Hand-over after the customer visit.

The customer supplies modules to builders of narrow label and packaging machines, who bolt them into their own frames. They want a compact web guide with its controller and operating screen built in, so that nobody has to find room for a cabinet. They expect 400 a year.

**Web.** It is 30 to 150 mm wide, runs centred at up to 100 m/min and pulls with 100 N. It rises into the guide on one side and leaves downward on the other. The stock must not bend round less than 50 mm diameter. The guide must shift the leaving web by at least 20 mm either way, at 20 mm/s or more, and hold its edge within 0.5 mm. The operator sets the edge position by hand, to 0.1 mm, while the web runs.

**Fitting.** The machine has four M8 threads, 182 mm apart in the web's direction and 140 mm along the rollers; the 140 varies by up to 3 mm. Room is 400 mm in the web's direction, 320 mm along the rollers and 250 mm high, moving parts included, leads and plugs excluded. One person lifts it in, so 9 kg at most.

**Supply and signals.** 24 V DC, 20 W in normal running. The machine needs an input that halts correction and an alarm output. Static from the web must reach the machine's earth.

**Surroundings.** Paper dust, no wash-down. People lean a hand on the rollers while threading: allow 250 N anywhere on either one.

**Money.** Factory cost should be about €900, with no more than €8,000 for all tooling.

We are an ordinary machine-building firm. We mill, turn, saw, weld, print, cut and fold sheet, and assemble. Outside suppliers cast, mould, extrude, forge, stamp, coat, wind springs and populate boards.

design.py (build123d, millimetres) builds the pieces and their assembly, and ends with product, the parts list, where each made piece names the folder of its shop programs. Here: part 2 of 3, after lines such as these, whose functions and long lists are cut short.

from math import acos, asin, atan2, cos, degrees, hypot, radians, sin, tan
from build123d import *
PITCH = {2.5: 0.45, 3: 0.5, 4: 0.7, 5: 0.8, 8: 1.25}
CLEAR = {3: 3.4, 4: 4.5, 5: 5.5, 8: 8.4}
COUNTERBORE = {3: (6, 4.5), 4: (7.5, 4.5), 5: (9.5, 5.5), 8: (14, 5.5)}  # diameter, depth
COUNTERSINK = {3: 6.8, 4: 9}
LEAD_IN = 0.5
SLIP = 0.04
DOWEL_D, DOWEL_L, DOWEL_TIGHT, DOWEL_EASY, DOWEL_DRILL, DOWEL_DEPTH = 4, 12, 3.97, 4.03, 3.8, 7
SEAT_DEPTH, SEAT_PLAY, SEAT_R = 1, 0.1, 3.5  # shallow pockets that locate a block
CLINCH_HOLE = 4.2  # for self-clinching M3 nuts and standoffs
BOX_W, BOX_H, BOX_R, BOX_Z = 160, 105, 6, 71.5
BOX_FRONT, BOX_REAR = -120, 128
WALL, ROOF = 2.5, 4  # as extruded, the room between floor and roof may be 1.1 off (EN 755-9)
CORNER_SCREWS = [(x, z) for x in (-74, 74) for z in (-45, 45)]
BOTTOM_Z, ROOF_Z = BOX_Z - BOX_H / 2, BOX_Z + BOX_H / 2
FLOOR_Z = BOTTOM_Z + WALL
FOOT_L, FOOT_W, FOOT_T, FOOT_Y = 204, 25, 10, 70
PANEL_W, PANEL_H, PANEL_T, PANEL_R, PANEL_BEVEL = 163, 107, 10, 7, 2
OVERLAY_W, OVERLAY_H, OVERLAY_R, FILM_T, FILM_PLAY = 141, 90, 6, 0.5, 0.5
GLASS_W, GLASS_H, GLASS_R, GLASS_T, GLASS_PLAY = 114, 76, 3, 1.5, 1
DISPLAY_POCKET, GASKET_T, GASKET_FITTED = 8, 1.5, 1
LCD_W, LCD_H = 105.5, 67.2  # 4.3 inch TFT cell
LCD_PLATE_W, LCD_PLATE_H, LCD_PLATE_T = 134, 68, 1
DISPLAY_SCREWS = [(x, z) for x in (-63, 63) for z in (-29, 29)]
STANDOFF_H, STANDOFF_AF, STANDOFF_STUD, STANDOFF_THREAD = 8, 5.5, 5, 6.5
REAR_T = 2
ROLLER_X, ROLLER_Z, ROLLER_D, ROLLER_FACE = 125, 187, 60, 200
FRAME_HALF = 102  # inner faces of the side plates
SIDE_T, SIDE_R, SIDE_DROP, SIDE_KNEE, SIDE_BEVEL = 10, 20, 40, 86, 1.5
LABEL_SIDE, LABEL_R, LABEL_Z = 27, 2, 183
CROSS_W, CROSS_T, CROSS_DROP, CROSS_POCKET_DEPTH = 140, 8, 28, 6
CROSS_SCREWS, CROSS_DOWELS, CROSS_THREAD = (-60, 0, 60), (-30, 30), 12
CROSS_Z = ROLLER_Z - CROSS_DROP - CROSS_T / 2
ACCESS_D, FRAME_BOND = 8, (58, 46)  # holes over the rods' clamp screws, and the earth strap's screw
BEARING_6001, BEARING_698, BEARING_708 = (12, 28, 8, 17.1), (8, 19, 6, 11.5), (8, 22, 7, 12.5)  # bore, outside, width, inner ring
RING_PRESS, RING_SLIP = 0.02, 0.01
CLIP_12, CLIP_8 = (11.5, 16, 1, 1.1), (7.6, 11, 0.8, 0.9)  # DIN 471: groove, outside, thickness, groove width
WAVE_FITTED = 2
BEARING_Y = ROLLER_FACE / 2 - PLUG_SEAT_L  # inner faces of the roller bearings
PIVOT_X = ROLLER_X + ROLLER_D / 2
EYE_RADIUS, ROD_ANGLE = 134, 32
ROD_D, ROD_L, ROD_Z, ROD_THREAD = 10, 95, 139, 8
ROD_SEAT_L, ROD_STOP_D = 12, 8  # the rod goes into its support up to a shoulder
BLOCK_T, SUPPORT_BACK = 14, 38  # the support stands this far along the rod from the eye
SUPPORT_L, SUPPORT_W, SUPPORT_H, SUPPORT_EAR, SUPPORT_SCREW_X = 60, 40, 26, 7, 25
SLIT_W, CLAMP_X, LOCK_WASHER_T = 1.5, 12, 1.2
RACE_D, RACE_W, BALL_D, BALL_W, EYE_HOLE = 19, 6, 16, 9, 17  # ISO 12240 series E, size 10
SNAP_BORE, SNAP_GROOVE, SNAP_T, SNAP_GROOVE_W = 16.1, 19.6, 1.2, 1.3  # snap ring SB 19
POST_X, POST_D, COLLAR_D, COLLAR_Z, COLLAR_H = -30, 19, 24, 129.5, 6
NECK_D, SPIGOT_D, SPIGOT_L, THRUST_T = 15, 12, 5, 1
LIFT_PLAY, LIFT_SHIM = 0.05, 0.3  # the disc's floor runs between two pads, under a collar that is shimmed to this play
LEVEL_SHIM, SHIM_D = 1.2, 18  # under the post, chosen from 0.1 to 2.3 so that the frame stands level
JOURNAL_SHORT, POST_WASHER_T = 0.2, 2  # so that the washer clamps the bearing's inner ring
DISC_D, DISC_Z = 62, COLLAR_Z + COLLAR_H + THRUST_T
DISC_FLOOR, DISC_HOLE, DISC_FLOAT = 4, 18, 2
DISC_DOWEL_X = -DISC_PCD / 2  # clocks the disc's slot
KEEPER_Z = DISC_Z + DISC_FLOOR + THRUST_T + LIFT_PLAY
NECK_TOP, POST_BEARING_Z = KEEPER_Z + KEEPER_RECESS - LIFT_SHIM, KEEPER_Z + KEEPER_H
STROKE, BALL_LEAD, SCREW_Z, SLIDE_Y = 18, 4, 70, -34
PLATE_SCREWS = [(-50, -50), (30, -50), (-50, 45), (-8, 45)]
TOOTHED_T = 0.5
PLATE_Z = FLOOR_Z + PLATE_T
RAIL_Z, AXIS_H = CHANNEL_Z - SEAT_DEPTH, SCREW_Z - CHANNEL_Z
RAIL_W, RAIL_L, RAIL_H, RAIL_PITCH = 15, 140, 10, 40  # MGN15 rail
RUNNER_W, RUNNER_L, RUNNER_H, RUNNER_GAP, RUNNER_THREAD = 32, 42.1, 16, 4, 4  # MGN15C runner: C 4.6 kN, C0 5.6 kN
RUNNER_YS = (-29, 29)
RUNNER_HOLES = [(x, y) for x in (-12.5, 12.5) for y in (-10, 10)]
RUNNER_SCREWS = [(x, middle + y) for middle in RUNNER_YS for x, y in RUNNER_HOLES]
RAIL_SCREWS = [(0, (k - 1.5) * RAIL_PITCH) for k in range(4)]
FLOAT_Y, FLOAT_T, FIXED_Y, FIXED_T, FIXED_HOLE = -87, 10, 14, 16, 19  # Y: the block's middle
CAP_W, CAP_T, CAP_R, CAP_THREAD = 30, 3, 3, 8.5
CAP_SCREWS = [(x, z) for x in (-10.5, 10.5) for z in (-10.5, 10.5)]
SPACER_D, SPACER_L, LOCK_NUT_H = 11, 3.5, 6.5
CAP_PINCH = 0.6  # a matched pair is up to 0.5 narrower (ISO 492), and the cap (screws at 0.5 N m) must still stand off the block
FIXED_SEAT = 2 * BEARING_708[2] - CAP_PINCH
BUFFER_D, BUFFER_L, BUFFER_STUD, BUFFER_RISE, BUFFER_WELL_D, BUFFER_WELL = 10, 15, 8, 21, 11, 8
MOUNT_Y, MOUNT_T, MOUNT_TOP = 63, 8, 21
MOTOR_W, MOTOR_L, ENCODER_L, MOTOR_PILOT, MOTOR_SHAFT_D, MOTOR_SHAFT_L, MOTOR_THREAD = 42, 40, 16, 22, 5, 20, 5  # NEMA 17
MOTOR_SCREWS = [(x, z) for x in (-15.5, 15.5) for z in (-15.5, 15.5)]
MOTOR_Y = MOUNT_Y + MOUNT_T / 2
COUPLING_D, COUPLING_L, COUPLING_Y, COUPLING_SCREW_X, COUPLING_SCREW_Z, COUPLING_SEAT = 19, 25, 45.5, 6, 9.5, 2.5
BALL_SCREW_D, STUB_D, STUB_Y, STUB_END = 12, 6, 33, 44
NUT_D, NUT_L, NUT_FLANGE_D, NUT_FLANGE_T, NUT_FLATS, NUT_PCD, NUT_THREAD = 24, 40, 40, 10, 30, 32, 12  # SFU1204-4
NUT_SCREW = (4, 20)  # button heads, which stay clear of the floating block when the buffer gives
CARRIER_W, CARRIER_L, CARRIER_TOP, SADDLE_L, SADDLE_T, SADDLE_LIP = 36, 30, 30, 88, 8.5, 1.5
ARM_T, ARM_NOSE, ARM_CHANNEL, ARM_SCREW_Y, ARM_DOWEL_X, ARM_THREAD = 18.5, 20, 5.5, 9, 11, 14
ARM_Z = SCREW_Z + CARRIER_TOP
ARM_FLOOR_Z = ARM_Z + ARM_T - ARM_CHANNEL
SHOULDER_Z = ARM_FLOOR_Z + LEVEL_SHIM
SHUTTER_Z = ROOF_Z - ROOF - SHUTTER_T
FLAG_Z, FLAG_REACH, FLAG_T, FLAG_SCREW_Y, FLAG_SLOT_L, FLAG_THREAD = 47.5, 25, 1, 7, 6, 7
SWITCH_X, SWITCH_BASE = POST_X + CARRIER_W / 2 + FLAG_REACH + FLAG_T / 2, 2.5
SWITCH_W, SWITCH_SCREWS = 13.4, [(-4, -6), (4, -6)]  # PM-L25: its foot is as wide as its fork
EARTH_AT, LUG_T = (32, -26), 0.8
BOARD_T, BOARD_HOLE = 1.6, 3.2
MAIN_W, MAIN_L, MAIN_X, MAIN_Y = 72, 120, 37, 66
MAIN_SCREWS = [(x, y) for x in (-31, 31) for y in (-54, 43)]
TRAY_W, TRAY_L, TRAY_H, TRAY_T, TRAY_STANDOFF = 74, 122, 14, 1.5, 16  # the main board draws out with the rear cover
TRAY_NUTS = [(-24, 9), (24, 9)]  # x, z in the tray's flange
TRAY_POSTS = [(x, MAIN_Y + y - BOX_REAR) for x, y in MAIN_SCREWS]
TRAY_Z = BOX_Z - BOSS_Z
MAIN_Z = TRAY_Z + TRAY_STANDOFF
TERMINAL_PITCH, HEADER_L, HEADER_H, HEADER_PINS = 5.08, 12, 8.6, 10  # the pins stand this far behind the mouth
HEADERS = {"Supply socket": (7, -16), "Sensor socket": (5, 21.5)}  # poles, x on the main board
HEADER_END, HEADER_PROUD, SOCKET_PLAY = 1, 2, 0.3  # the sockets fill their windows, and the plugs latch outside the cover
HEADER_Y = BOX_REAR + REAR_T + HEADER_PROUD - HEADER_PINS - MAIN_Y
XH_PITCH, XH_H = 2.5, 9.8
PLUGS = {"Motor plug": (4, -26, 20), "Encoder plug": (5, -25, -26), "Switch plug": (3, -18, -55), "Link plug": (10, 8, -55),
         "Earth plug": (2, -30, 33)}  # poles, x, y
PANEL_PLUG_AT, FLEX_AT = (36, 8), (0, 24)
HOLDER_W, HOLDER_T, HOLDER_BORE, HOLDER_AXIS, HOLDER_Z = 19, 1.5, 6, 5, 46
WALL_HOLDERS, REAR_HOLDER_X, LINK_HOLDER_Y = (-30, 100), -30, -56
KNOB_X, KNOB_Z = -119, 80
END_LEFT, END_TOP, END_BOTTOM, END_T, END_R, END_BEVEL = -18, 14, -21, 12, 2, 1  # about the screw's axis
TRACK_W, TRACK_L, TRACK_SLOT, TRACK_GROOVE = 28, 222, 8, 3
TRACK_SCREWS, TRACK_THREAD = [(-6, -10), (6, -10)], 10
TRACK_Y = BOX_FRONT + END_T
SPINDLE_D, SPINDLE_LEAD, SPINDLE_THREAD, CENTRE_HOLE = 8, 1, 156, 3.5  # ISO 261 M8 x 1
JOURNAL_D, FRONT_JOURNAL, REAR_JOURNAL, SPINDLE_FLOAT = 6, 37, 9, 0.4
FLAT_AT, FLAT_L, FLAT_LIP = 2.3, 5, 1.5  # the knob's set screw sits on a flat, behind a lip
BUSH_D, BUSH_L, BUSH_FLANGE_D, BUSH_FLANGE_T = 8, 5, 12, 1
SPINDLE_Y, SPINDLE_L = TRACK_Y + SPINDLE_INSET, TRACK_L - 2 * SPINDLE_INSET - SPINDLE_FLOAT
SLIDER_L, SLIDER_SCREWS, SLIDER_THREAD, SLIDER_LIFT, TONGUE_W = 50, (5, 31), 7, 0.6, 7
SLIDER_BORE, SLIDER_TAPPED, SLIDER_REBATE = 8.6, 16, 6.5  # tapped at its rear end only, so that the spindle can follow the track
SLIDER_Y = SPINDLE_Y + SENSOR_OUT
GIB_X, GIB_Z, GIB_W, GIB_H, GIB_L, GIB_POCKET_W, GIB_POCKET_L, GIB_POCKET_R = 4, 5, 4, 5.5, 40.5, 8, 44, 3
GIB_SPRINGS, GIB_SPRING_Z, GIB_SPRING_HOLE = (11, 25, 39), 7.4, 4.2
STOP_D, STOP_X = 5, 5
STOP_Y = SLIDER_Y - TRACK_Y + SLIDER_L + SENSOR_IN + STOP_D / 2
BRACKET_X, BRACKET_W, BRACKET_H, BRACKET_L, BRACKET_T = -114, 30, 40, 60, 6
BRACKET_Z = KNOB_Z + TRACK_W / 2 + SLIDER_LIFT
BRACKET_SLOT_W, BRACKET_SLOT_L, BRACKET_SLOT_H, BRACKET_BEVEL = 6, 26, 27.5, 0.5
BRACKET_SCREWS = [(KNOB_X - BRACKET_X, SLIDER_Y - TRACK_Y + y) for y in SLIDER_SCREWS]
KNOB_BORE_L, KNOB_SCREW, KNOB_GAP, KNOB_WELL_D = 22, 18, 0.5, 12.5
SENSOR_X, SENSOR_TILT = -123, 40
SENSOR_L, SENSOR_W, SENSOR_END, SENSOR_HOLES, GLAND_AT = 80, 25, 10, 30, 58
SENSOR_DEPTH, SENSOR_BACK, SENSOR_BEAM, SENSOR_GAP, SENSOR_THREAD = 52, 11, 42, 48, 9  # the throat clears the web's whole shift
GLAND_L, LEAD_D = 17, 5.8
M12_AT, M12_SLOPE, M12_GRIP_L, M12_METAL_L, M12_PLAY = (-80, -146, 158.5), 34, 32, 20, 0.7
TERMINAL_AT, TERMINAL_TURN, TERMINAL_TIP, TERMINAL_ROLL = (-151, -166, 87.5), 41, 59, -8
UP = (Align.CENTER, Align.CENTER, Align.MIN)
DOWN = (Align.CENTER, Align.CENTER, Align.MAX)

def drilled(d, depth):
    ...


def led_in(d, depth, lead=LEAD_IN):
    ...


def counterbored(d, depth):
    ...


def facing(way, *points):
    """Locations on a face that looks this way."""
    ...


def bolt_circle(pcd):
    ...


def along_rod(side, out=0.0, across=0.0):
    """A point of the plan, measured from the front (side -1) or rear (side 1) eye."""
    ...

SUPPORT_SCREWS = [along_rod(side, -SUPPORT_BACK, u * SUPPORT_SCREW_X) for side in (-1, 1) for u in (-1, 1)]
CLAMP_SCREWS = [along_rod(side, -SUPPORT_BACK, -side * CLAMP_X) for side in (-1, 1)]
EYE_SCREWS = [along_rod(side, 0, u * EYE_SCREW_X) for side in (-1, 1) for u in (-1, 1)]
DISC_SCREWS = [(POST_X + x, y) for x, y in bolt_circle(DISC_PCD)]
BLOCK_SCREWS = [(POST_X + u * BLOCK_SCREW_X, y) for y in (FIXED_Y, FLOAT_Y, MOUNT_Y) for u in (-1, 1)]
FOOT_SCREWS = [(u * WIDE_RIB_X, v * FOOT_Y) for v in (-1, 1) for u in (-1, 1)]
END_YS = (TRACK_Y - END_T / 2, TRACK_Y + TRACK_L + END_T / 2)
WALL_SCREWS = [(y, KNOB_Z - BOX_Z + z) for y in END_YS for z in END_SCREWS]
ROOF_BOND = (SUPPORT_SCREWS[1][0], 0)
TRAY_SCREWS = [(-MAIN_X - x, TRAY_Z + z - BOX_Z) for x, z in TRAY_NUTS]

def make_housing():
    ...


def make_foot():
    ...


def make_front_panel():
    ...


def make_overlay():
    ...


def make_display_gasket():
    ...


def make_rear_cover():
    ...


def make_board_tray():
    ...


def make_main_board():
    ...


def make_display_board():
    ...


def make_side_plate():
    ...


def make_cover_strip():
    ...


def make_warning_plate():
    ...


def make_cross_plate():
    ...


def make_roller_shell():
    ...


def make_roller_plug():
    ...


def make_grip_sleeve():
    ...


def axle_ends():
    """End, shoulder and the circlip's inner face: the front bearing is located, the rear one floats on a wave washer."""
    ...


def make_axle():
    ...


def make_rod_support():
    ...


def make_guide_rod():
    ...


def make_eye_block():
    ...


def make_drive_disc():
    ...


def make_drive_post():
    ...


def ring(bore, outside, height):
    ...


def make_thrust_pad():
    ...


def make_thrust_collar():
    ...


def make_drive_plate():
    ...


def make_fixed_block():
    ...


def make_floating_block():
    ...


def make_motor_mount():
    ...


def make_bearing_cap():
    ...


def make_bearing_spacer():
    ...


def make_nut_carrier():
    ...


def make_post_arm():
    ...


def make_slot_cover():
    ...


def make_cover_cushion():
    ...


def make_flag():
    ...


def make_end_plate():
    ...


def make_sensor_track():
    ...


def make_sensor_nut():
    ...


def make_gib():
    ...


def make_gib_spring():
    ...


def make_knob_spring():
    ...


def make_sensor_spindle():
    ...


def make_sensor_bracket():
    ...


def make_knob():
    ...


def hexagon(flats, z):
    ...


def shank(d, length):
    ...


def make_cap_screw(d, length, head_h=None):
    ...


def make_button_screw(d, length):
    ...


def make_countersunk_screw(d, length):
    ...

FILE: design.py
def make_cross_screw(length):
    with BuildPart() as screw:
        Cone(1.5, 2.8, 1.3, align=DOWN)
        add(shank(3, length))
        for turn in (45, 135):
            Box(3.2, 0.8, 1.1, rotation=(0, 0, turn), align=DOWN, mode=Mode.SUBTRACT)
    return screw.part


def make_set_screw(d, length):
    with BuildPart() as screw:
        add(shank(d, length))
        extrude(hexagon(d / 2, 0), -2.3, mode=Mode.SUBTRACT)
    return screw.part


def make_dowel():
    with BuildPart() as dowel:
        Cylinder(DOWEL_D / 2, DOWEL_L, align=UP)
        chamfer(dowel.edges().filter_by(GeomType.CIRCLE), 0.4)
    return dowel.part


def make_lock_nut():
    with BuildPart() as nut:
        Cylinder(9, LOCK_NUT_H, align=UP)
        Box(14, 14, LOCK_NUT_H, align=UP, mode=Mode.INTERSECT)
        Hole(4)
        with facing((0, 1, 0), (0, 7, LOCK_NUT_H / 2)):  # its set screw lies in here
            drilled(3, 1)
    return nut.part


def make_standoff(height):
    with BuildPart() as standoff:
        extrude(hexagon(STANDOFF_AF, 0), height)
        add(shank(3, STANDOFF_STUD))
        with Locations((0, 0, height)):
            drilled(3, STANDOFF_THREAD)
    return standoff.part


def make_clinch_nut():
    with BuildPart() as nut:
        Cylinder(3.15, 1.5, align=UP)
        Cylinder(CLINCH_HOLE / 2, 0.9, align=DOWN)
        Hole(1.5)
    return nut.part


def make_inner_ring(bore, outside, width, inner):
    with BuildPart() as race:
        add(ring(bore, inner, width))
        with Locations((0, 0, width / 2 - 1.02)):  # raceway
            add(ring(inner - 0.8, outside, 2.04), mode=Mode.SUBTRACT)
    return race.part


def make_outer_ring(bore, outside, width, inner):
    with BuildPart() as outer:  # with balls and shields, which lie back from the faces
        add(ring(inner + 0.1, outside, width))
        with Locations((0, 0, width / 2 - 1)):
            add(ring(inner - 0.76, outside - 1, 2))
        for way, z in ((-1, 0), (1, width)):
            with facing((0, 0, way), (0, 0, z)):
                drilled(outside - (inner - bore), 0.3)
    return outer.part


def make_circlip(bore, outside, thickness, gap):
    with BuildPart() as clip:
        add(ring(bore, outside, thickness))
        with Locations((0, outside / 2)):
            Box(gap, outside, thickness, align=UP, mode=Mode.SUBTRACT)
    return clip.part


def make_bush():
    with BuildPart() as bush:
        add(shank(BUSH_D + SLIP, BUSH_L))
        Cylinder(BUSH_FLANGE_D / 2, BUSH_FLANGE_T, align=UP)
        Hole((JOURNAL_D + RING_PRESS) / 2)
    return bush.part


def make_eye_race():
    with BuildPart() as race:
        Cylinder(RACE_D / 2, RACE_W)
        Sphere((BALL_D + SLIP) / 2, mode=Mode.SUBTRACT)
    return race.part


def make_eye_ball():
    with BuildPart() as ball:
        Sphere(BALL_D / 2)
        Box(BALL_D + 1, BALL_D + 1, BALL_W, mode=Mode.INTERSECT)
        for end in (-1, 1):
            with facing((0, 0, end), (0, 0, end * BALL_W / 2)):
                led_in(ROD_D + SLIP, BALL_W / 2)
    return ball.part


# ---------------------------------------------------------------- bought units

def make_rail():
    with BuildPart() as rail:
        Box(RAIL_W, RAIL_L, RAIL_H, align=UP)
        with Locations((-RAIL_W / 2, 0, 7), (RAIL_W / 2, 0, 7)):  # ball tracks
            Box(2, RAIL_L, 2.1, mode=Mode.SUBTRACT)
        with Locations(*[(x, y, RAIL_H) for x, y in RAIL_SCREWS]):
            counterbored(3, RAIL_H)
    return rail.part


def make_runner():
    with BuildPart() as runner:
        with Locations((0, 0, RUNNER_GAP)):
            Box(RUNNER_W, RUNNER_L, RUNNER_H - RUNNER_GAP, align=UP)
        chamfer(runner.edges().filter_by(Axis.Y), LEAD_IN)
        Box(RAIL_W + 0.1, RUNNER_L, RAIL_H + 0.3, align=UP, mode=Mode.SUBTRACT)
        with Locations((-RAIL_W / 2, 0, 7), (RAIL_W / 2, 0, 7)):  # rows of balls
            Box(1.9, RUNNER_L, 2)
        with Locations(*[(x, y, RUNNER_H) for x, y in RUNNER_HOLES]):
            drilled(3, RUNNER_THREAD)
    return runner.part


def make_ball_screw():
    journal, width = BEARING_698[0], BEARING_698[2]
    front, rear = FLOAT_Y + width / 2, FIXED_Y + FIXED_T / 2 - FIXED_SEAT
    with BuildPart() as screw:
        for d, low, high in ((journal, front - width - 3, STUB_Y), (SPACER_D, front, rear),
                             (BALL_SCREW_D, front + 3, rear - 3), (STUB_D, STUB_Y, STUB_END)):
            with Locations((0, 0, low)):
                Cylinder(d / 2, high - low, align=UP)
        rims = screw.edges().filter_by(GeomType.CIRCLE).sort_by(Axis.Z)
        chamfer([rims[0], rims[-1]], LEAD_IN)
        with Locations((0, 0, front - width - CLIP_8[3])):
            add(ring(CLIP_8[0], SPACER_D, CLIP_8[3]), mode=Mode.SUBTRACT)
    return screw.part


def make_ball_nut():
    with BuildPart() as nut:
        with BuildSketch():
            Circle(NUT_FLANGE_D / 2)
            Rectangle(NUT_FLANGE_D, NUT_FLATS, mode=Mode.INTERSECT)
            with Locations(*bolt_circle(NUT_PCD)):
                Circle(CLEAR[4] / 2, mode=Mode.SUBTRACT)
        extrude(amount=NUT_FLANGE_T)
        add(shank(NUT_D - SLIP, NUT_L - NUT_FLANGE_T))
        Hole((BALL_SCREW_D + 0.1) / 2)
    return nut.part


def make_motor():
    with BuildPart() as motor:
        Box(MOTOR_W, MOTOR_W, MOTOR_L, align=DOWN)
        with Locations((0, 0, -MOTOR_L)):  # encoder
            Box(MOTOR_W - 2, MOTOR_W - 2, ENCODER_L, align=DOWN)
        chamfer(motor.edges().filter_by(Axis.Z), 4)
        Cylinder((MOTOR_PILOT - SLIP) / 2, 2, align=UP)
        with Locations((0, 0, 2)):
            drilled(MOTOR_SHAFT_D + SLIP, MOTOR_L + 2)
        with Locations((0, 0, -MOTOR_L / 2)):
            Cylinder(13.2, MOTOR_L / 2 + 0.2, mode=Mode.SUBTRACT)
        with Locations(*MOTOR_SCREWS):
            drilled(3, MOTOR_THREAD)
    return motor.part


def make_motor_rotor():
    with BuildPart() as rotor:
        with Locations((0, 0, MOTOR_SHAFT_L)):
            Cylinder(MOTOR_SHAFT_D / 2, MOTOR_SHAFT_L + MOTOR_L - 1, align=DOWN)
        chamfer(rotor.edges().sort_by(Axis.Z)[-1], LEAD_IN)
        with Locations((0, 0, -MOTOR_L / 2)):
            Cylinder(13, MOTOR_L / 2)
    return rotor.part


def make_coupling():
    with BuildPart() as coupling:
        Cylinder(COUPLING_D / 2, COUPLING_L)
        with Locations(*[(0, 0, z) for z in (-3.2, -1.2, 0.8, 2.8)]):  # the beam's turns
            add(ring(COUPLING_D - 4, COUPLING_D, 0.4), mode=Mode.SUBTRACT)
        for end, bore in ((1, STUB_D), (-1, MOTOR_SHAFT_D)):
            with facing((0, 0, end), (0, 0, end * COUPLING_L / 2)):
                led_in(bore, COUPLING_L / 2)
            with Locations((COUPLING_D / 2, 0, end * COUPLING_SCREW_Z)):  # slit of the clamp hub
                Box(COUPLING_D, 1, 8, mode=Mode.SUBTRACT)
            with facing((0, 1, 0), (COUPLING_SCREW_X, COUPLING_SEAT, end * COUPLING_SCREW_Z)):
                Cylinder(2.4, COUPLING_D, align=UP, mode=Mode.SUBTRACT)
                drilled(2.7, COUPLING_SEAT)
                drilled(2.5, COUPLING_D)
    return coupling.part


def make_buffer():
    with BuildPart() as buffer:
        Cylinder(BUFFER_D / 2, BUFFER_L, align=UP)
        fillet(buffer.edges().sort_by(Axis.Z)[-1], 1.5)
        add(shank(4, BUFFER_STUD))
    return buffer.part


def make_centre_switch():
    with BuildPart() as switch:
        with Locations((0, -3)):
            Box(SWITCH_W, 12, SWITCH_BASE, align=UP)
        Box(SWITCH_W, 6, 12, align=UP)
        with Locations((0, 0, 6)):
            Box(6, 6, 6, align=UP, mode=Mode.SUBTRACT)
        with Locations(*SWITCH_SCREWS):
            Hole(1.6)
    return switch.part


def make_earth_lug():
    with BuildPart() as lug:
        Cylinder(3, LUG_T, align=UP)
        with Locations((0, 4)):
            Box(3, 6, LUG_T, align=UP)
        with Locations((0, 8)):
            Box(3, 6, 3, align=UP)
        Hole(1.6)
    return lug.part


def make_cable_clip():
    with BuildPart() as clip:  # the cable runs along Y
        Box(HOLDER_W, HOLDER_W, HOLDER_T, align=UP)
        with BuildSketch(Plane.XZ):
            with Locations((0, HOLDER_AXIS)):
                Circle(HOLDER_BORE / 2 + HOLDER_T)
                Circle(HOLDER_BORE / 2, mode=Mode.SUBTRACT)
                Rectangle(4, HOLDER_BORE, align=(Align.CENTER, Align.MIN), mode=Mode.SUBTRACT)
        extrude(amount=4, both=True)
    return clip.part


def make_display():
    depth = DISPLAY_POCKET - GASKET_FITTED
    with BuildPart() as display:
        Box(LCD_PLATE_W, LCD_PLATE_H, LCD_PLATE_T, align=DOWN)
        Box(LCD_W, LCD_H, depth, align=UP)
        with BuildSketch(Plane.XY.offset(depth)):
            RectangleRounded(GLASS_W, GLASS_H, GLASS_R)
        extrude(amount=-GLASS_T)
        with Locations(*DISPLAY_SCREWS):
            Hole(CLEAR[3] / 2)
    return display.part


def make_terminal_socket(poles):
    with BuildPart() as socket:  # 5.08 mm plug-in terminal header, its mouth toward +Y
        with Locations((0, HEADER_PINS - HEADER_L / 2)):
            Box(poles * TERMINAL_PITCH + 2 * HEADER_END, HEADER_L, HEADER_H, align=UP)
        with Locations((0, HEADER_PINS - 4, HEADER_H / 2)):
            Box(poles * TERMINAL_PITCH + 0.3, 8, HEADER_H - 2, mode=Mode.SUBTRACT)
            with Locations((0, -1)), GridLocations(TERMINAL_PITCH, 0, poles, 1):
                Box(1, 8, 1)
    return socket.part


def make_board_plug(poles):
    with BuildPart() as plug:  # JST XH header with its keyed plug in it
        Box((poles + 1) * XH_PITCH, 5.8, 7, align=UP)
        Box((poles + 0.4) * XH_PITCH, 4.2, XH_H, align=UP)
    return plug.part


def make_edge_sensor():
    with BuildPart() as sensor:
        with Locations((SENSOR_END - SENSOR_L / 2, 0)):
            Box(SENSOR_L, SENSOR_W, SENSOR_DEPTH, align=DOWN)
            with Locations((0, 0, -SENSOR_BACK)):
                Box(SENSOR_GAP, SENSOR_W, SENSOR_DEPTH, align=DOWN, mode=Mode.SUBTRACT)
        chamfer(sensor.edges(), LEAD_IN)
        for way in (-1, 1):  # transducers
            with facing((way, 0, 0), (SENSOR_END - (SENSOR_L + way * SENSOR_GAP) / 2, 0, -SENSOR_BEAM)):
                drilled(16, 1)
        with Locations((0, 0), (-SENSOR_HOLES, 0)):
            led_in(5, SENSOR_THREAD, 0.8)
        with Locations((-GLAND_AT, 0)):
            drilled(12, 8)
    return sensor.part


def make_gland():
    with BuildPart() as gland:
        Cylinder(6.2, GLAND_L, align=UP)
        fillet(gland.edges().sort_by(Axis.Z)[-1], 2)
        Cylinder(6, 6, align=DOWN)
        extrude(hexagon(14, 0), 3)
        extrude(hexagon(13, 6), 6)
        Hole(LEAD_D / 2)
    return gland.part


def make_m12_grip():
    with BuildPart() as grip:
        with BuildSketch(Plane.XZ):
            Polygon((0, 0), (7, 0), (7, 8.5), (5.7, 9), (5.5, 18.5), (5.1, 19), (4.8, 28), (5.2, 28.5), (5.2, M12_GRIP_L),
                    (0, M12_GRIP_L), align=None)
        revolve(axis=Axis.Z)
        with BuildSketch(Plane.XZ):  # finger pads
            with Locations((0, 8)):
                RectangleRounded(6.5, 15, 1)
        extrude(amount=7, both=True)
        with BuildSketch(Plane.XZ.offset(7), Plane.XZ.offset(-7)):
            with Locations((0, 8)):
                RectangleRounded(4, 11, 0.8)
        extrude(amount=0.6, both=True, mode=Mode.SUBTRACT)
        Hole(LEAD_D / 2)
    return grip.part


def make_m12_coupling():
    with BuildPart() as rings:  # IEC 61076-2-101: the plug's and the socket's knurled ring, screwed together on M12 x 1
        for end, knurl_l in ((-1, 6), (1, 10.5)):
            with facing((0, 0, -end), (0, 0, end * (M12_METAL_L / 2 - 0.5))):
                Cylinder(7.5, knurl_l, align=UP)
        chamfer(rings.edges().filter_by(GeomType.CIRCLE), 0.8)
        with PolarLocations(7.75, 36):
            Box(0.8, 0.8, M12_METAL_L, rotation=(0, 0, 45), mode=Mode.SUBTRACT)
        Cylinder(6, M12_METAL_L)
        Hole(LEAD_D / 2)
    return rings.part


def terminal_poles():
    return [-(k + 0.5) * TERMINAL_PITCH for k in range(5)]


def make_terminal_plug():
    with BuildPart() as plug:  # five poles at 5.08 mm; wires enter at y = 0
        with BuildSketch():
            Polygon((0, 0), (0, -8.5), (5, -10), (9, -10), (9, -18.2), (14.2, -18.2), (14.2, -10), (15, -10), (15, 0), align=None)
        extrude(amount=-5 * TERMINAL_PITCH)
        with facing((-1, 0, 0), *[(0, -4.5, z) for z in terminal_poles()]):
            drilled(3.6, 3)
        with facing((0, -1, 0), *[(11.6, -18.2, z) for z in terminal_poles()]):
            drilled(2.8, 7)
        with facing((0, 1, 0), *[(10.5, 0, z) for z in terminal_poles()]):
            drilled(3, 2)
        with Locations(*[(9, -14.2, z - TERMINAL_PITCH / 2) for z in terminal_poles()[:-1]]):  # keying grooves
            Box(2.4, 8.2, 1.4, mode=Mode.SUBTRACT)
        with Locations(*[(7.4, -12, z) for z in terminal_poles()[::4]]):  # latches
            Box(1.2, 5, 3)
    return plug.part


if __name__ == "__main__":
    # Turns that point a piece's +Z forward, backward, downward and to either side
    FORE, AFT, UNDER = Rot(90, 0, 0), Rot(0, 0, 180) * Rot(90, 0, 0), Rot(180, 0, 0)
    LEFT, RIGHT = Rot(0, -90, 0), Rot(0, 0, 90) * FORE
    SIDES = ((-1, FORE), (1, AFT))

    def on_rod(side, out, z):
        """Upright on a guide rod's line, +Z pointing out along it."""
        return Location((*along_rod(side, out), z), (0, 0, -side * ROD_ANGLE)) * dict(SIDES)[side]

    def sunk(d):
        """A countersunk head seats a little under the face."""
        return Location((0, 0, 1.12 * d - COUNTERSINK[d] / 2))

    panel_at = Location((0, BOX_FRONT, BOX_Z)) * FORE
    behind_panel = panel_at * UNDER
    display_board_at = behind_panel * Location((0, 0, LCD_PLATE_T + STANDOFF_H))
    rear_at = Location((0, BOX_REAR, BOX_Z)) * AFT
    main_at = Location((MAIN_X, MAIN_Y, MAIN_Z))
    tray_at = Location((MAIN_X, BOX_REAR, TRAY_Z))
    lugs = [Location((*EARTH_AT, PLATE_Z)), Location((*ROOF_BOND, ROOF_Z), -90), Location((*FRAME_BOND, CROSS_Z + CROSS_T), -90)]
    rail_at = Location((POST_X, SLIDE_Y, RAIL_Z))
    carrier_at = Location((POST_X, SLIDE_Y, SCREW_Z))
    nut_at = carrier_at * FORE * Location((0, 0, CARRIER_L / 2))
    flag_at = Location((POST_X + CARRIER_W / 2 + FLAG_REACH, SLIDE_Y, FLAG_Z)) * RIGHT
    cap_at = Location((POST_X, FIXED_Y + FIXED_T / 2 + CAP_PINCH, SCREW_Z)) * AFT
    float_at = Location((POST_X, FLOAT_Y, SCREW_Z)) * FORE
    motor_at = Location((POST_X, MOTOR_Y, SCREW_Z)) * FORE
    coupling_at = Location((POST_X, COUPLING_Y, SCREW_Z)) * FORE
    thrust_bearings = [cap_at * Location((0, 0, -k * BEARING_708[2])) for k in (2, 1)]
    floating_bearing = float_at * Location((0, 0, -BEARING_698[2] / 2))
    side_plates = [Location((0, side * FRAME_HALF, ROLLER_Z)) * turn for side, turn in SIDES]
    rollers = [Location((x, 0, ROLLER_Z)) for x in (ROLLER_X, -ROLLER_X)]  # entry, exit
    roller_ends = [roller * turn for roller in rollers for _, turn in SIDES]
    big_bearings = [end * Location((0, 0, BEARING_Y)) for end in roller_ends] + [Location((POST_X, 0, POST_BEARING_Z))]
    post_top = Location((POST_X, 0, POST_BEARING_Z + BEARING_6001[2]))
    end_plates = [Location((KNOB_X, y, KNOB_Z)) for y in END_YS]
    slider_at = Location((KNOB_X, SLIDER_Y, KNOB_Z))
    gib_springs = [slider_at * Location((GIB_X, y, GIB_SPRING_Z)) * LEFT for y in GIB_SPRINGS]
    bracket_at = Location((BRACKET_X, TRACK_Y, BRACKET_Z))
    knob_at = Location((KNOB_X, BOX_FRONT - BUSH_FLANGE_T - KNOB_GAP, KNOB_Z)) * FORE
    knob_spring_at = knob_at * Location((0, 0, THRUST_T - KNOB_GAP))
    sensor_at = Location((SENSOR_X, TRACK_Y + BRACKET_T, BRACKET_Z + BRACKET_SLOT_H)) * FORE * Rot(0, 0, SENSOR_TILT)
    m12_at = Location(M12_AT, (0, 90 - M12_SLOPE, 0))
    m12_ends = [m12_at * turn * Location((0, 0, M12_METAL_L / 2 + M12_PLAY)) for turn in (UNDER, Location())]
    terminal_at = Location(TERMINAL_AT, (0, 0, TERMINAL_TURN)) * Rot(TERMINAL_TIP, 0, TERMINAL_ROLL)
    plug_at = {name: main_at * Location((x, y, BOARD_T)) for name, (_, x, y) in PLUGS.items()}
    panel_plug_at = display_board_at * Location((*PANEL_PLUG_AT, BOARD_T))
    socket_at = {name: main_at * Location((x, HEADER_Y, BOARD_T)) for name, (_, x) in HEADERS.items()}
    link_clip_at = Location((BOX_W / 2 - WALL, LINK_HOLDER_Y, HOLDER_Z)) * LEFT
    lead_clips = [*[Location((-BOX_W / 2, y, HOLDER_Z)) * LEFT for y in WALL_HOLDERS],
                  Location((REAR_HOLDER_X, BOX_REAR + REAR_T, HOLDER_Z)) * AFT * Rot(0, 0, 90)]

    foot, side_plate, cover_strip, end_plate = make_foot(), make_side_plate(), make_cover_strip(), make_end_plate()
    shell, plug, axle = make_roller_shell(), make_roller_plug(), make_axle()
    support, rod, eye_block, race, ball = make_rod_support(), make_guide_rod(), make_eye_block(), make_eye_race(), make_eye_ball()
    dowel, standoff, bush, buffer, circlip = make_dowel(), make_standoff(STANDOFF_H), make_bush(), make_buffer(), make_circlip(*CLIP_12)
    inner_6001, outer_6001 = make_inner_ring(*BEARING_6001), make_outer_ring(*BEARING_6001)
    inner_708, outer_708 = make_inner_ring(*BEARING_708), make_outer_ring(*BEARING_708)
    runner, flag_post, thrust_pad, gib_spring = make_runner(), make_standoff(FLAG_REACH), make_thrust_pad(), make_gib_spring()
    earth_lug, tray_nut, tray_standoff = make_earth_lug(), make_clinch_nut(), ring(3, CLINCH_HOLE, TRAY_STANDOFF)
    board_plug = {name: make_board_plug(poles) for name, (poles, _, _) in PLUGS.items()}
    CAP_SCREW_SIZES = {"Foot screw": (5, 12), "Plate screw": (4, 8), "Rail screw": (3, 10), "Runner screw": (3, 12),
                       "Cap screw": (3, 10), "Motor screw": (3, 12), "Coupling screw": (2.5, 8), "Arm screw": (5, 20), "Flag screw": (3, 6),
                       "Switch screw": (3, 8), "Earth screw": (3, 6), "Board screw": (3, 6), "Post screw": (5, 55), "Support screw": (5, 16),
                       "Clamp screw": (4, 16), "Cross plate screw": (5, 16), "Frame screw": (4, 14), "End plate screw": (4, 60),
                       "Stop screw": (STOP_D, 10), "Sensor screw": (5, 14), "Tray screw": (3, 6)}
    screw = {name: make_cap_screw(*size) for name, size in CAP_SCREW_SIZES.items()}
    block_screw, track_screw, bracket_screw = make_countersunk_screw(4, 16), make_countersunk_screw(3, 20), make_countersunk_screw(3, 12)
    panel_screw, cover_screw, axle_screw = make_cross_screw(16), make_cross_screw(10), make_cap_screw(8, 16, head_h=5)
    lock_washer, m12_grip = ring(5.1, 8.8, LOCK_WASHER_T), make_m12_grip()
    toothed_washer, thrust_washer, cable_clip = ring(4.3, 8, TOOTHED_T), ring(JOURNAL_D + SEAT_PLAY, 12, THRUST_T), make_cable_clip()
    snap_ring, nut_screw = make_circlip(SNAP_BORE, SNAP_GROOVE, SNAP_T, 3), make_button_screw(*NUT_SCREW)

    assembly = Compound(children=[
        Location((0, 0, BOX_Z)) * make_housing(),  # Housing-1
        *[Location((0, side * FOOT_Y, 0)) * foot for side, _ in SIDES],  # Foot

        *[Location((x, y, COUNTERBORE[5][1])) * UNDER * screw["Foot screw"] for x, y in FOOT_SCREWS],  # Foot screw
        panel_at * make_front_panel(),  # Front panel-1
        panel_at * Location((0, 0, PANEL_T - FILM_T)) * make_overlay(),  # Overlay-1
        panel_at * Location((0, 0, DISPLAY_POCKET - GASKET_T)) * make_display_gasket(),  # Display gasket-1
        panel_at * make_display(),  # Display-1
        display_board_at * make_display_board(),  # Display board-1
        *[panel_at * Location((x, z, PANEL_T - 0.2)) * panel_screw for x, z in CORNER_SCREWS],  # Panel screw
        rear_at * make_rear_cover(),  # Rear cover-1
        *[rear_at * Location((x, z, REAR_T - 0.2)) * cover_screw for x, z in CORNER_SCREWS],  # Cover screw
        main_at * make_main_board(),  # Main board-1
        tray_at * make_board_tray(),  # Board tray-1
        *[tray_at * Location((x, y, 0)) * tray_standoff for x, y in TRAY_POSTS],  # Tray standoff
        *[tray_at * Location((x, -TRAY_T, z)) * FORE * tray_nut for x, z in TRAY_NUTS],  # Tray nut
        *[rear_at * Location((x, y, REAR_T)) * screw["Tray screw"] for x, y in TRAY_SCREWS],  # Tray screw
        *[display_board_at * Location((x, y, -STANDOFF_H)) * standoff for x, y in DISPLAY_SCREWS],  # Standoff
        *[main_at * Location((x, y, BOARD_T)) * screw["Board screw"] for x, y in MAIN_SCREWS],  # Board screw
        *[display_board_at * Location((x, y, BOARD_T)) * screw["Board screw"] for x, y in DISPLAY_SCREWS],  # Board screw
        socket_at["Supply socket"] * make_terminal_socket(7),  # Supply socket-1
        socket_at["Sensor socket"] * make_terminal_socket(5),  # Sensor socket-1
        plug_at["Motor plug"] * board_plug["Motor plug"],  # Motor plug-1
        plug_at["Encoder plug"] * board_plug["Encoder plug"],  # Encoder plug-1
        plug_at["Switch plug"] * board_plug["Switch plug"],  # Switch plug-1
        *[place * board_plug["Link plug"] for place in (plug_at["Link plug"], panel_plug_at)],  # Link plug
        plug_at["Earth plug"] * board_plug["Earth plug"],  # Earth plug-1
        *[place * earth_lug for place in lugs],  # Earth lug
        *[place * Location((0, 0, LUG_T)) * screw["Earth screw"] for place in lugs],  # Earth screw
        *[place * cable_clip for place in (link_clip_at, *lead_clips)],  # Cable clip

        Location((0, 0, FLOOR_Z)) * make_drive_plate(),  # Drive plate-1
        *[Location((x, y, BOTTOM_Z)) * UNDER * toothed_washer for x, y in PLATE_SCREWS],  # Toothed washer
        *[Location((x, y, BOTTOM_Z - TOOTHED_T)) * UNDER * screw["Plate screw"] for x, y in PLATE_SCREWS],  # Plate screw
        rail_at * make_rail(),  # Rail-1
        *[rail_at * Location((0, y, 0)) * runner for y in RUNNER_YS],  # Runner
        *[rail_at * Location((x, y, RAIL_H - COUNTERBORE[3][1])) * screw["Rail screw"] for x, y in RAIL_SCREWS],  # Rail screw
        carrier_at * make_nut_carrier(),  # Nut carrier-1
        *[rail_at * Location((x, y, RUNNER_H + SADDLE_T)) * screw["Runner screw"] for x, y in RUNNER_SCREWS],  # Runner screw
        Location((POST_X, 0, SCREW_Z)) * AFT * make_ball_screw(),  # Ball screw-1
        nut_at * make_ball_nut(),  # Ball nut-1
        *[nut_at * Location((x, y, NUT_FLANGE_T)) * nut_screw for x, y in bolt_circle(NUT_PCD)],  # Nut screw
        Location((POST_X, FIXED_Y, SCREW_Z)) * AFT * make_fixed_block(),  # Fixed block-1
        float_at * make_floating_block(),  # Floating block-1
        Location((POST_X, MOUNT_Y, SCREW_Z)) * AFT * make_motor_mount(),  # Motor mount-1
        *[Location((x, y, FLOOR_Z)) * UNDER * sunk(4) * block_screw for x, y in BLOCK_SCREWS],  # Block screw
        *[place * inner_708 for place in thrust_bearings],  # Bearing 708 inner
        *[place * outer_708 for place in thrust_bearings],  # Bearing 708 outer
        floating_bearing * make_inner_ring(*BEARING_698),  # Bearing 698 inner-1
        floating_bearing * make_outer_ring(*BEARING_698),  # Bearing 698 outer-1
        cap_at * make_bearing_cap(),  # Bearing cap-1
        *[cap_at * Location((x, y, CAP_T)) * screw["Cap screw"] for x, y in CAP_SCREWS],  # Cap screw
        cap_at * make_bearing_spacer(),  # Bearing spacer-1
        cap_at * Location((0, 0, SPACER_L)) * make_lock_nut(),  # Lock nut-1
        float_at * Location((0, 0, BEARING_698[2] / 2)) * make_circlip(*CLIP_8),  # Journal circlip-1
        coupling_at * make_coupling(),  # Coupling-1
        *[coupling_at * Location((COUPLING_SCREW_X, COUPLING_SEAT, end * COUPLING_SCREW_Z), (-90, 0, 0)) * screw["Coupling screw"]
          for end in (1, -1)],  # Coupling screw
        motor_at * make_motor(),  # Motor-1
        motor_at * make_motor_rotor(),  # Motor rotor-1
        *[motor_at * Location((x, y, MOUNT_T)) * screw["Motor screw"] for x, y in MOTOR_SCREWS],  # Motor screw
        Location((POST_X, FLOAT_Y + FLOAT_T / 2, SCREW_Z + BUFFER_RISE)) * AFT * buffer,  # Buffer-1
        Location((POST_X, FIXED_Y - FIXED_T / 2 + BUFFER_WELL, SCREW_Z + BUFFER_RISE)) * FORE * buffer,  # Buffer-2
        Location((SWITCH_X, SLIDE_Y, PLATE_Z)) * make_centre_switch(),  # Centre switch-1
        *[Location((SWITCH_X + x, SLIDE_Y + y, PLATE_Z + SWITCH_BASE)) * screw["Switch screw"] for x, y in SWITCH_SCREWS],  # Switch screw
        *[flag_at * Location((v * FLAG_SCREW_Y, 0, -FLAG_REACH)) * flag_post for v in (-1, 1)],  # Flag standoff
        flag_at * make_flag(),  # Flag-1
        *[flag_at * Location((v * FLAG_SCREW_Y, 0, FLAG_T)) * screw["Flag screw"] for v in (-1, 1)],  # Flag screw
        Location((POST_X, 0, ARM_Z)) * make_post_arm(),  # Post arm-1
        *[Location((POST_X + u * ARM_DOWEL_X, SLIDE_Y, ARM_Z - DOWEL_L / 2)) * dowel for u in (-1, 1)],  # Dowel
        *[Location((POST_X, SLIDE_Y + v * ARM_SCREW_Y, ARM_FLOOR_Z - COUNTERBORE[5][1])) * screw["Arm screw"] for v in (-1, 1)],  # Arm screw
        Location((POST_X, 0, ARM_FLOOR_Z)) * make_cover_cushion(),  # Cover cushion-1
        Location((POST_X, 0, SHUTTER_Z)) * make_slot_cover(),  # Slot cover-1
        Location((POST_X, 0, ARM_FLOOR_Z)) * ring(SPIGOT_D + SEAT_PLAY, SHIM_D, LEVEL_SHIM),  # Level shim-1
        Location((POST_X, 0, SHOULDER_Z)) * make_drive_post(),  # Drive post-1
        *[Location((POST_X, 0, z)) * thrust_pad for z in (DISC_Z - THRUST_T, DISC_Z + DISC_FLOOR)],  # Thrust pad
        Location((POST_X, 0, NECK_TOP)) * ring(BEARING_6001[0] + SEAT_PLAY, SHIM_D, LIFT_SHIM),  # Lift shim-1
        Location((POST_X, 0, KEEPER_Z)) * make_thrust_collar(),  # Thrust collar-1
        post_top * ring(5.3, 15, POST_WASHER_T),  # Post washer-1
        post_top * Location((0, 0, POST_WASHER_T)) * screw["Post screw"],  # Post screw-1

        *[on_rod(side, -SUPPORT_BACK, ROOF_Z - SEAT_DEPTH) * support for side, _ in SIDES],  # Rod support
        *[Location((x, y, ROOF_Z - SEAT_DEPTH + SUPPORT_EAR)) * lock_washer for x, y in SUPPORT_SCREWS],  # Lock washer
        *[Location((x, y, ROOF_Z - SEAT_DEPTH + SUPPORT_EAR + LOCK_WASHER_T)) * screw["Support screw"] for x, y in SUPPORT_SCREWS],  # Support screw
        *[Location((x, y, ROOF_Z - SEAT_DEPTH + SUPPORT_H - COUNTERBORE[4][1])) * screw["Clamp screw"] for x, y in CLAMP_SCREWS],  # Clamp screw
        *[on_rod(side, BLOCK_T / 2 - ROD_SEAT_L - SUPPORT_BACK, ROD_Z) * rod for side, _ in SIDES],  # Guide rod
        *[on_rod(side, 0, ROD_Z) * ball for side, _ in SIDES],  # Eye ball
        *[on_rod(side, 0, ROD_Z) * race for side, _ in SIDES],  # Eye race
        *[on_rod(side, RACE_W / 2, ROD_Z) * snap_ring for side, _ in SIDES],  # Snap ring
        *[on_rod(side, 0, ROD_Z) * eye_block for side, _ in SIDES],  # Eye block
        Location((POST_X, 0, DISC_Z)) * make_drive_disc(),  # Drive disc-1
        Location((0, 0, CROSS_Z)) * make_cross_plate(),  # Cross plate-1
        *[Location((x, y, CROSS_Z + CROSS_T)) * screw["Cross plate screw"] for x, y in EYE_SCREWS + DISC_SCREWS],  # Cross plate screw
        *[place * side_plate for place in side_plates],  # Side plate
        *[place * Location((x, -CROSS_DROP, -DOWEL_L / 2)) * dowel for place in side_plates for x in CROSS_DOWELS],  # Dowel
        Location((POST_X + DISC_DOWEL_X, 0, CROSS_Z - DOWEL_L / 2)) * dowel,  # Dowel-7
        *[place * Location((x, -CROSS_DROP, SIDE_T - FILM_T - COUNTERBORE[4][1])) * screw["Frame screw"]
          for place in side_plates for x in CROSS_SCREWS],  # Frame screw
        *[place * Location((0, -CROSS_DROP, SIDE_T - FILM_T)) * cover_strip for place in side_plates],  # Cover strip
        side_plates[0] * Location((0, LABEL_Z - ROLLER_Z, SIDE_T)) * make_warning_plate(),  # Warning plate-1
        *[roller * FORE * axle for roller in rollers],  # Axle
        *[end * Location((0, 0, FRAME_HALF + SIDE_T - COUNTERBORE[8][1])) * axle_screw for end in roller_ends],  # Axle screw
        *[roller * FORE * shell for roller in rollers],  # Roller shell
        *[end * Location((0, 0, ROLLER_FACE / 2)) * plug for end in roller_ends],  # Roller plug
        rollers[1] * FORE * make_grip_sleeve(),  # Grip sleeve-1
        *[place * inner_6001 for place in big_bearings],  # Bearing 6001 inner
        *[place * outer_6001 for place in big_bearings],  # Bearing 6001 outer
        *[end * Location((0, 0, clip)) * circlip for end, (_, _, clip) in zip(roller_ends, 2 * axle_ends())],  # Axle circlip
        *[roller * AFT * Location((0, 0, BEARING_Y + BEARING_6001[2])) * ring(12.3, 16.5, WAVE_FITTED) for roller in rollers],  # Wave washer

        *[place * FORE * end_plate for place in end_plates],  # End plate
        *[Location((KNOB_X + END_LEFT + COUNTERBORE[4][1], y, BOX_Z + z)) * LEFT * screw["End plate screw"] for y, z in WALL_SCREWS],  # End plate screw
        Location((KNOB_X, TRACK_Y, KNOB_Z)) * make_sensor_track(),  # Sensor track-1
        *[place * turn * Location((x, y, END_T / 2)) * sunk(3) * track_screw
          for place, (_, turn) in zip(end_plates, SIDES) for x, y in TRACK_SCREWS],  # Track screw
        Location((KNOB_X + STOP_X, TRACK_Y + STOP_Y, KNOB_Z - TRACK_W / 2)) * UNDER * screw["Stop screw"],  # Stop screw-1
        *[end_plates[k] * turn * Location((0, 0, END_T / 2)) * bush for k, turn in ((0, FORE), (0, AFT), (1, FORE))],  # Bush
        *[end_plates[k] * turn * Location((0, 0, END_T / 2 + BUSH_FLANGE_T)) * thrust_washer for k, turn in ((0, AFT), (1, FORE))],  # Thrust washer
        Location((KNOB_X, SPINDLE_Y, KNOB_Z)) * FORE * make_sensor_spindle(),  # Sensor spindle-1
        slider_at * make_sensor_nut(),  # Sensor nut-1
        slider_at * Location((GIB_X, SLIDER_L / 2, GIB_Z)) * make_gib(),  # Gib-1
        *[place * gib_spring for place in gib_springs],  # Gib spring
        knob_at * Location((0, 0, -KNOB_GAP)) * thrust_washer,  # Friction washer-1
        knob_spring_at * make_knob_spring(),  # Knob spring-1
        knob_at * make_knob(),  # Knob-1
        knob_at * Location((0, -FLAT_AT - 12, KNOB_SCREW)) * FORE * make_set_screw(4, 12),  # Knob screw-1
        bracket_at * make_sensor_bracket(),  # Sensor bracket-1
        *[bracket_at * Location((x, y, BRACKET_T)) * sunk(3) * bracket_screw for x, y in BRACKET_SCREWS],  # Bracket screw
        sensor_at * make_edge_sensor(),  # Edge sensor-1
        sensor_at * Location((-GLAND_AT, 0, 0)) * make_gland(),  # Gland-1
        sensor_at * Location((0, 0, BRACKET_T)) * ring(5.3, 10, 1),  # Sensor washer-1
        sensor_at * Location((0, 0, BRACKET_T + 1)) * screw["Sensor screw"],  # Sensor screw-1
        *[place * m12_grip for place in m12_ends],  # M12 plug body
        m12_at * make_m12_coupling(),  # M12 coupling-1
        terminal_at * make_terminal_plug(),  # Terminal plug-1
    ])

    def copies(name, last, first=1, step=1):
        return [f"{name}-{k}" for k in range(first, last + 1, step)]

    def made(material, finish, *names):
        return {name: {"folder": name.lower().replace(" ", "_"), "material": material, "finish": finish} for name in names}

    def thread(male, d, start, end, pitch=None):
        return {"male": male, "d": d, "pitch": pitch or PITCH[d], "from": start, "to": end}

    def at(place, *point):
        return list((place * Location(point)).position)

    def way(place, *direction):
        return list((place * Location(direction)).position - place.position)

    def put(names, side=None, travel=30):
        names = [names] if isinstance(names, str) else names
        return {"put": names, "from": list(side), "travel": travel} if side else {"put": names}

    def bearing(size, k):
        return [f"Bearing {size} inner-{k}", f"Bearing {size} outer-{k}"]

    def cable(d, finish, *points):
        return {"d": d, "finish": finish, "through": [list(p) if isinstance(p[0], str) else ["base", *p] for p in points]}

    ABOVE, BELOW, FRONT, BACK, PORT, STARBOARD = (0, 0, 1), (0, 0, -1), (0, -1, 0), (0, 1, 0), (-1, 0, 0), (1, 0, 0)
    rod_way = {side: way(on_rod(side, 0, 0), 0, 0, 1) for side, _ in SIDES}
    lead_way = way(m12_at, 0, 0, 1)
    SWING = degrees(asin(STROKE / (PIVOT_X - POST_X)))  # 5.6 degrees at the buffers; the controller stops at 5
    EYE_TRAVEL = EYE_RADIUS * tan(radians(SWING))
    SENSOR_SWING = 85  # from the bracket's foot up to the exit roller
    SENSOR_SHIFT = [BRACKET_X - SENSOR_X + u * (BRACKET_SLOT_L - BRACKET_SLOT_W) / 2 for u in (-1, 1)]

    def roller_group(k):
        front, rear = 2 * k - 1, 2 * k
        return {"group": f"roller {k}", "steps": [
            put(f"Roller shell-{k}"), put(f"Roller plug-{front}", FRONT), put(f"Roller plug-{rear}", BACK),
            put(bearing(6001, front), FRONT), put(f"Axle-{k}", BACK, 220), put(f"Axle circlip-{front}", FRONT),
            put(bearing(6001, rear), BACK), put(f"Wave washer-{k}", BACK), put(f"Axle circlip-{rear}", BACK),
            *([{"put": ["Grip sleeve-1"], "in_place": "wound"}] if k == 2 else [])]}

    def eye_group(k, side):
        return {"group": f"eye {k}", "steps": [put(f"Eye block-{k}"), put([f"Eye race-{k}", f"Eye ball-{k}"], rod_way[side]),
                                               put(f"Snap ring-{k}", rod_way[side])]}

    def spring(copy, body, place, size):
        return {"copy": copy, "from": [body, at(place, 0, 0, 0)], "to": [body, at(place, 0, 0, size[4])]}

    MOTOR = "closed-loop stepper motor NEMA 17, 24 V 1.5 A 0.4 N m, with 1000-line encoder"
    BALL_SCREW = "ball screw SFU1204-4 x 137 with preloaded flange nut, ends machined"
    GUIDE = "miniature linear guide MGN15 with two C runners, rail 140 long"
    THRUST_BEARING = "angular contact ball bearing 708A, 8 x 22 x 7, one of a matched and preloaded pair"
    EYE = "spherical plain bearing 10 x 19 x 9 with a polymer ball (EGLM-10)"
    SILVER = "anodised aluminium"

    product = {
        "name": "Compact web guide with built-in controller",
        "yearly": 400,
        "pieces": {
            **made("aluminium 6063-T6", SILVER, "Housing", "Sensor track"),
            **made("aluminium 6061-T6", SILVER, "Foot", "Front panel", "Side plate", "Cross plate", "Rod support", "Eye block", "Drive disc",
                   "End plate", "Sensor bracket", "Fixed block", "Floating block", "Motor mount", "Nut carrier", "Post arm"),
            **made("aluminium 6061-T6", "aluminium", "Drive plate"),  # left bare: it carries the earth
            **made("aluminium 5052-H32", SILVER, "Rear cover", "Bearing cap"),
            **made("aluminium 5052-H32", "aluminium", "Board tray"),
            **made("aluminium 6061-T6", "#55504e anodised aluminium", "Roller shell"),
            **made("aluminium 6061-T6", "#2e2829 anodised aluminium", "Roller plug"),
            **made("cork", "black rubber", "Grip sleeve"),
            **made("stainless steel 303", "stainless steel", "Axle", "Drive post", "Thrust collar", "Bearing spacer"),
            **made("spring steel", "steel", "Gib spring", "Knob spring"),
            **made("stainless steel 304", "stainless steel", "Flag"),
            **made("hardened shaft steel", "steel", "Guide rod"),
            **made("acetal (POM)", "black plastic", "Knob", "Slot cover", "Thrust pad", "Gib"),
            **made("PET", "#b9d3e4 plastic", "Overlay"),
            **made("PET", "black plastic", "Cover strip"),
            **made("PET", "#d9c92a plastic", "Warning plate"),
            **made("foam", "black rubber", "Display gasket", "Cover cushion"),
            **made("FR4", "green plastic", "Main board", "Display board"),
            "Sensor nut": {"folder": "sensor_nut", "material": "brass C360", "finish": "brass",
                           "threads": [thread(False, SPINDLE_D, (0, SLIDER_L - SLIDER_TAPPED, 0), (0, SLIDER_L, 0), SPINDLE_LEAD)]},
            "Sensor spindle": {"folder": "sensor_spindle", "material": "stainless steel 303", "finish": "stainless steel",
                               "threads": [thread(True, SPINDLE_D, (0, 0, 0), (0, 0, -SPINDLE_THREAD), SPINDLE_LEAD)]},
            **{name: {"bought": f"ISO4762 M{d}x{length}", "finish": "stainless steel"} for name, (d, length) in CAP_SCREW_SIZES.items()},
            "Nut screw": {"bought": "ISO7380 M{}x{}".format(*NUT_SCREW), "finish": "stainless steel"},
            "Block screw": {"bought": "ISO10642 M4x16"},
            "Track screw": {"bought": "ISO10642 M3x20", "finish": "stainless steel"},
            "Bracket screw": {"bought": "ISO10642 M3x12", "finish": "stainless steel"},
            "Knob screw": {"bought": "ISO4026 M4x12"},
            **{name: {"bought": f"cross recess countersunk screw M3x{length}, ISO 7046, A2", "material": "stainless steel 304",
                      "finish": "stainless steel", "threads": [thread(True, 3, (0, 0, -1.3), (0, 0, -length))]}
               for name, length in (("Panel screw", 16), ("Cover screw", 10))},
            "Axle screw": {"bought": "low head socket screw M8x16, DIN 7984, A2-70", "material": "stainless steel 304",
                           "finish": "stainless steel", "threads": [thread(True, 8, (0, 0, 0), (0, 0, -16))]},
            "Dowel": {"bought": "ISO2338 4x12"},
            "Lock nut": {"bought": "ball screw lock nut RN8, M8 x 1, with set screw and brass pad", "finish": "blackened steel", "grams": 7,
                         "threads": [thread(False, 8, (0, 0, 0), (0, 0, LOCK_NUT_H), 1)]},
            **{name: {"bought": f"shim washers DIN 988 12 x 18, chosen in steps of 0.05, {thickness} as drawn", "material": "mild steel S235",
                      "finish": "steel"} for name, thickness in (("Level shim", LEVEL_SHIM), ("Lift shim", LIFT_SHIM))},
            **{name: {"bought": "shim washer DIN 988 6 x 12 x 1, A2", "material": "stainless steel 304", "finish": "stainless steel"}
               for name in ("Thrust washer", "Friction washer")},
            "Tray nut": {"bought": "CLINCH M3"},
            "Tray standoff": {"bought": f"STANDOFF M3x{TRAY_STANDOFF}"},
            "Toothed washer": {"bought": "serrated lock washer M4, DIN 6798 A", "finish": "stainless steel", "grams": 0.2},
            "Snap ring": {"bought": "snap ring for bores SB 19", "material": "spring steel", "finish": "blackened steel", "flexible": True},
            "Cable clip": {"bought": "self-adhesive cable clip 19 x 19 for 5 to 6 mm", "material": "PA6", "finish": "black plastic"},
            "Sensor washer": {"bought": "ISO7089 M5"},
            "Post washer": {"bought": "heavy washer M5, DIN 7349", "finish": "stainless steel", "grams": 2.4},
            "Lock washer": {"bought": "lock washer M5, DIN 7980", "finish": "stainless steel", "grams": 0.4},
            "Wave washer": {"bought": "crest-to-crest wave spring 12.3 x 16.5, 4 turns of 0.25 with 2.5 waves, 4 high, 18 N at 2",
                            "finish": "blackened steel", "grams": 0.8},
            "Axle circlip": {"bought": "circlip DIN 471 12x1", "material": "spring steel", "finish": "blackened steel", "flexible": True},
            "Journal circlip": {"bought": "circlip DIN 471 8x0.8", "material": "spring steel", "finish": "blackened steel", "flexible": True},
            **{name: {"bought": f"hexagon standoff M3x{height}, male and female", "material": "brass C360", "finish": "brass",
                      "threads": [thread(True, 3, (0, 0, 0), (0, 0, -STANDOFF_STUD)), thread(False, 3, (0, 0, height), (0, 0, height - STANDOFF_THREAD))]}
               for name, height in (("Standoff", STANDOFF_H), ("Flag standoff", FLAG_REACH))},
            "Bearing 708 inner": {"bought": THRUST_BEARING, "finish": "steel", "grams": 4},
            "Bearing 708 outer": {"bought": THRUST_BEARING, "finish": "steel", "grams": 8},
            **{f"Bearing {size} {part}": {"bought": f"BEARING {size}"} for size in (6001, 698) for part in ("inner", "outer")},  # shielded, C3
            "Bush": {"bought": "flanged polymer plain bush 6 x 8 x 6", "material": "PA6", "finish": "dark grey plastic"},
            "Eye race": {"bought": EYE, "finish": "black plastic", "grams": 1},
            "Eye ball": {"bought": EYE, "finish": "black plastic", "grams": 1},
            "Rail": {"bought": GUIDE, "finish": "steel", "grams": 148},
            "Runner": {"bought": GUIDE, "finish": "steel", "grams": 59,
                       "threads": [thread(False, 3, (x, y, RUNNER_H), (x, y, RUNNER_H - RUNNER_THREAD)) for x, y in RUNNER_HOLES]},
            "Ball screw": {"bought": BALL_SCREW, "finish": "steel", "grams": 90,
                           "threads": [thread(True, 8, (0, 0, STUB_Y), (0, 0, STUB_Y - 9), 1)]},
            "Ball nut": {"bought": BALL_SCREW, "finish": "steel", "grams": 150},
            "Motor": {"bought": MOTOR, "finish": "black paint", "grams": 250,
                      "threads": [thread(False, 3, (x, y, 0), (x, y, -MOTOR_THREAD)) for x, y in MOTOR_SCREWS]},
            "Motor rotor": {"bought": MOTOR, "finish": "steel", "grams": 80},
            "Coupling": {"bought": "beam coupling 19 x 25 with clamp hubs, bores 5 and 6", "finish": "aluminium", "grams": 15,
                         "threads": [thread(False, 2.5, (COUPLING_SCREW_X, -0.5, end * COUPLING_SCREW_Z), (COUPLING_SCREW_X, -7, end * COUPLING_SCREW_Z))
                                     for end in (1, -1)]},
            "Buffer": {"bought": "polyurethane buffer 10 x 15, 95 Shore A, with M4 stud", "finish": "#c98a2b plastic", "grams": 3,
                       "threads": [thread(True, 4, (0, 0, 0), (0, 0, -BUFFER_STUD))]},
            "Centre switch": {"bought": "slotted optical sensor PM-L25, 5 to 24 V 15 mA", "finish": "black plastic", "grams": 10},
            "Display": {"bought": "4.3 inch TFT display module with resistive touch, SPI, 5 V 0.6 W", "finish": "#16211f plastic", "grams": 95},
            "Earth lug": {"bought": "ring terminal M3", "finish": "zinc steel", "grams": 0.6},
            **{name: {"bought": f"plug-in terminal header MSTBA 5.08, {poles} poles, 12 A", "finish": "#7fc4a8 plastic", "grams": poles / 2}
               for name, (poles, _) in HEADERS.items()},
            **{name: {"bought": f"JST XH header and plug, {poles} poles, 3 A", "finish": "white plastic", "grams": poles / 4}
               for name, (poles, _, _) in PLUGS.items()},
            "Edge sensor": {"bought": "ultrasonic fork edge sensor, 48 mm gap, 24 V 1 W, 0 to 5 V output", "finish": "aluminium", "grams": 130,
                            "threads": [*[thread(False, 5, (x, 0, 0), (x, 0, -SENSOR_THREAD)) for x in (0, -SENSOR_HOLES)],
                                        thread(False, 12, (-GLAND_AT, 0, 0), (-GLAND_AT, 0, -8), 1.5)]},
            "Gland": {"bought": "nickel-plated brass cable gland M12x1.5", "finish": "chrome", "grams": 12,
                      "threads": [thread(True, 12, (0, 0, 0), (0, 0, -6), 1.5)]},
            "M12 plug body": {"bought": "M12 connector, 4 poles, moulded on its lead", "finish": "#27b1bd plastic", "grams": 6},
            "M12 coupling": {"bought": "mated M12 plug and socket inserts with their coupling rings", "finish": "chrome", "grams": 13},
            "Terminal plug": {"bought": "plug-in terminal plug MSTB 5.08, 5 poles, 12 A", "finish": "#8fd0bc plastic", "grams": 8},
        },
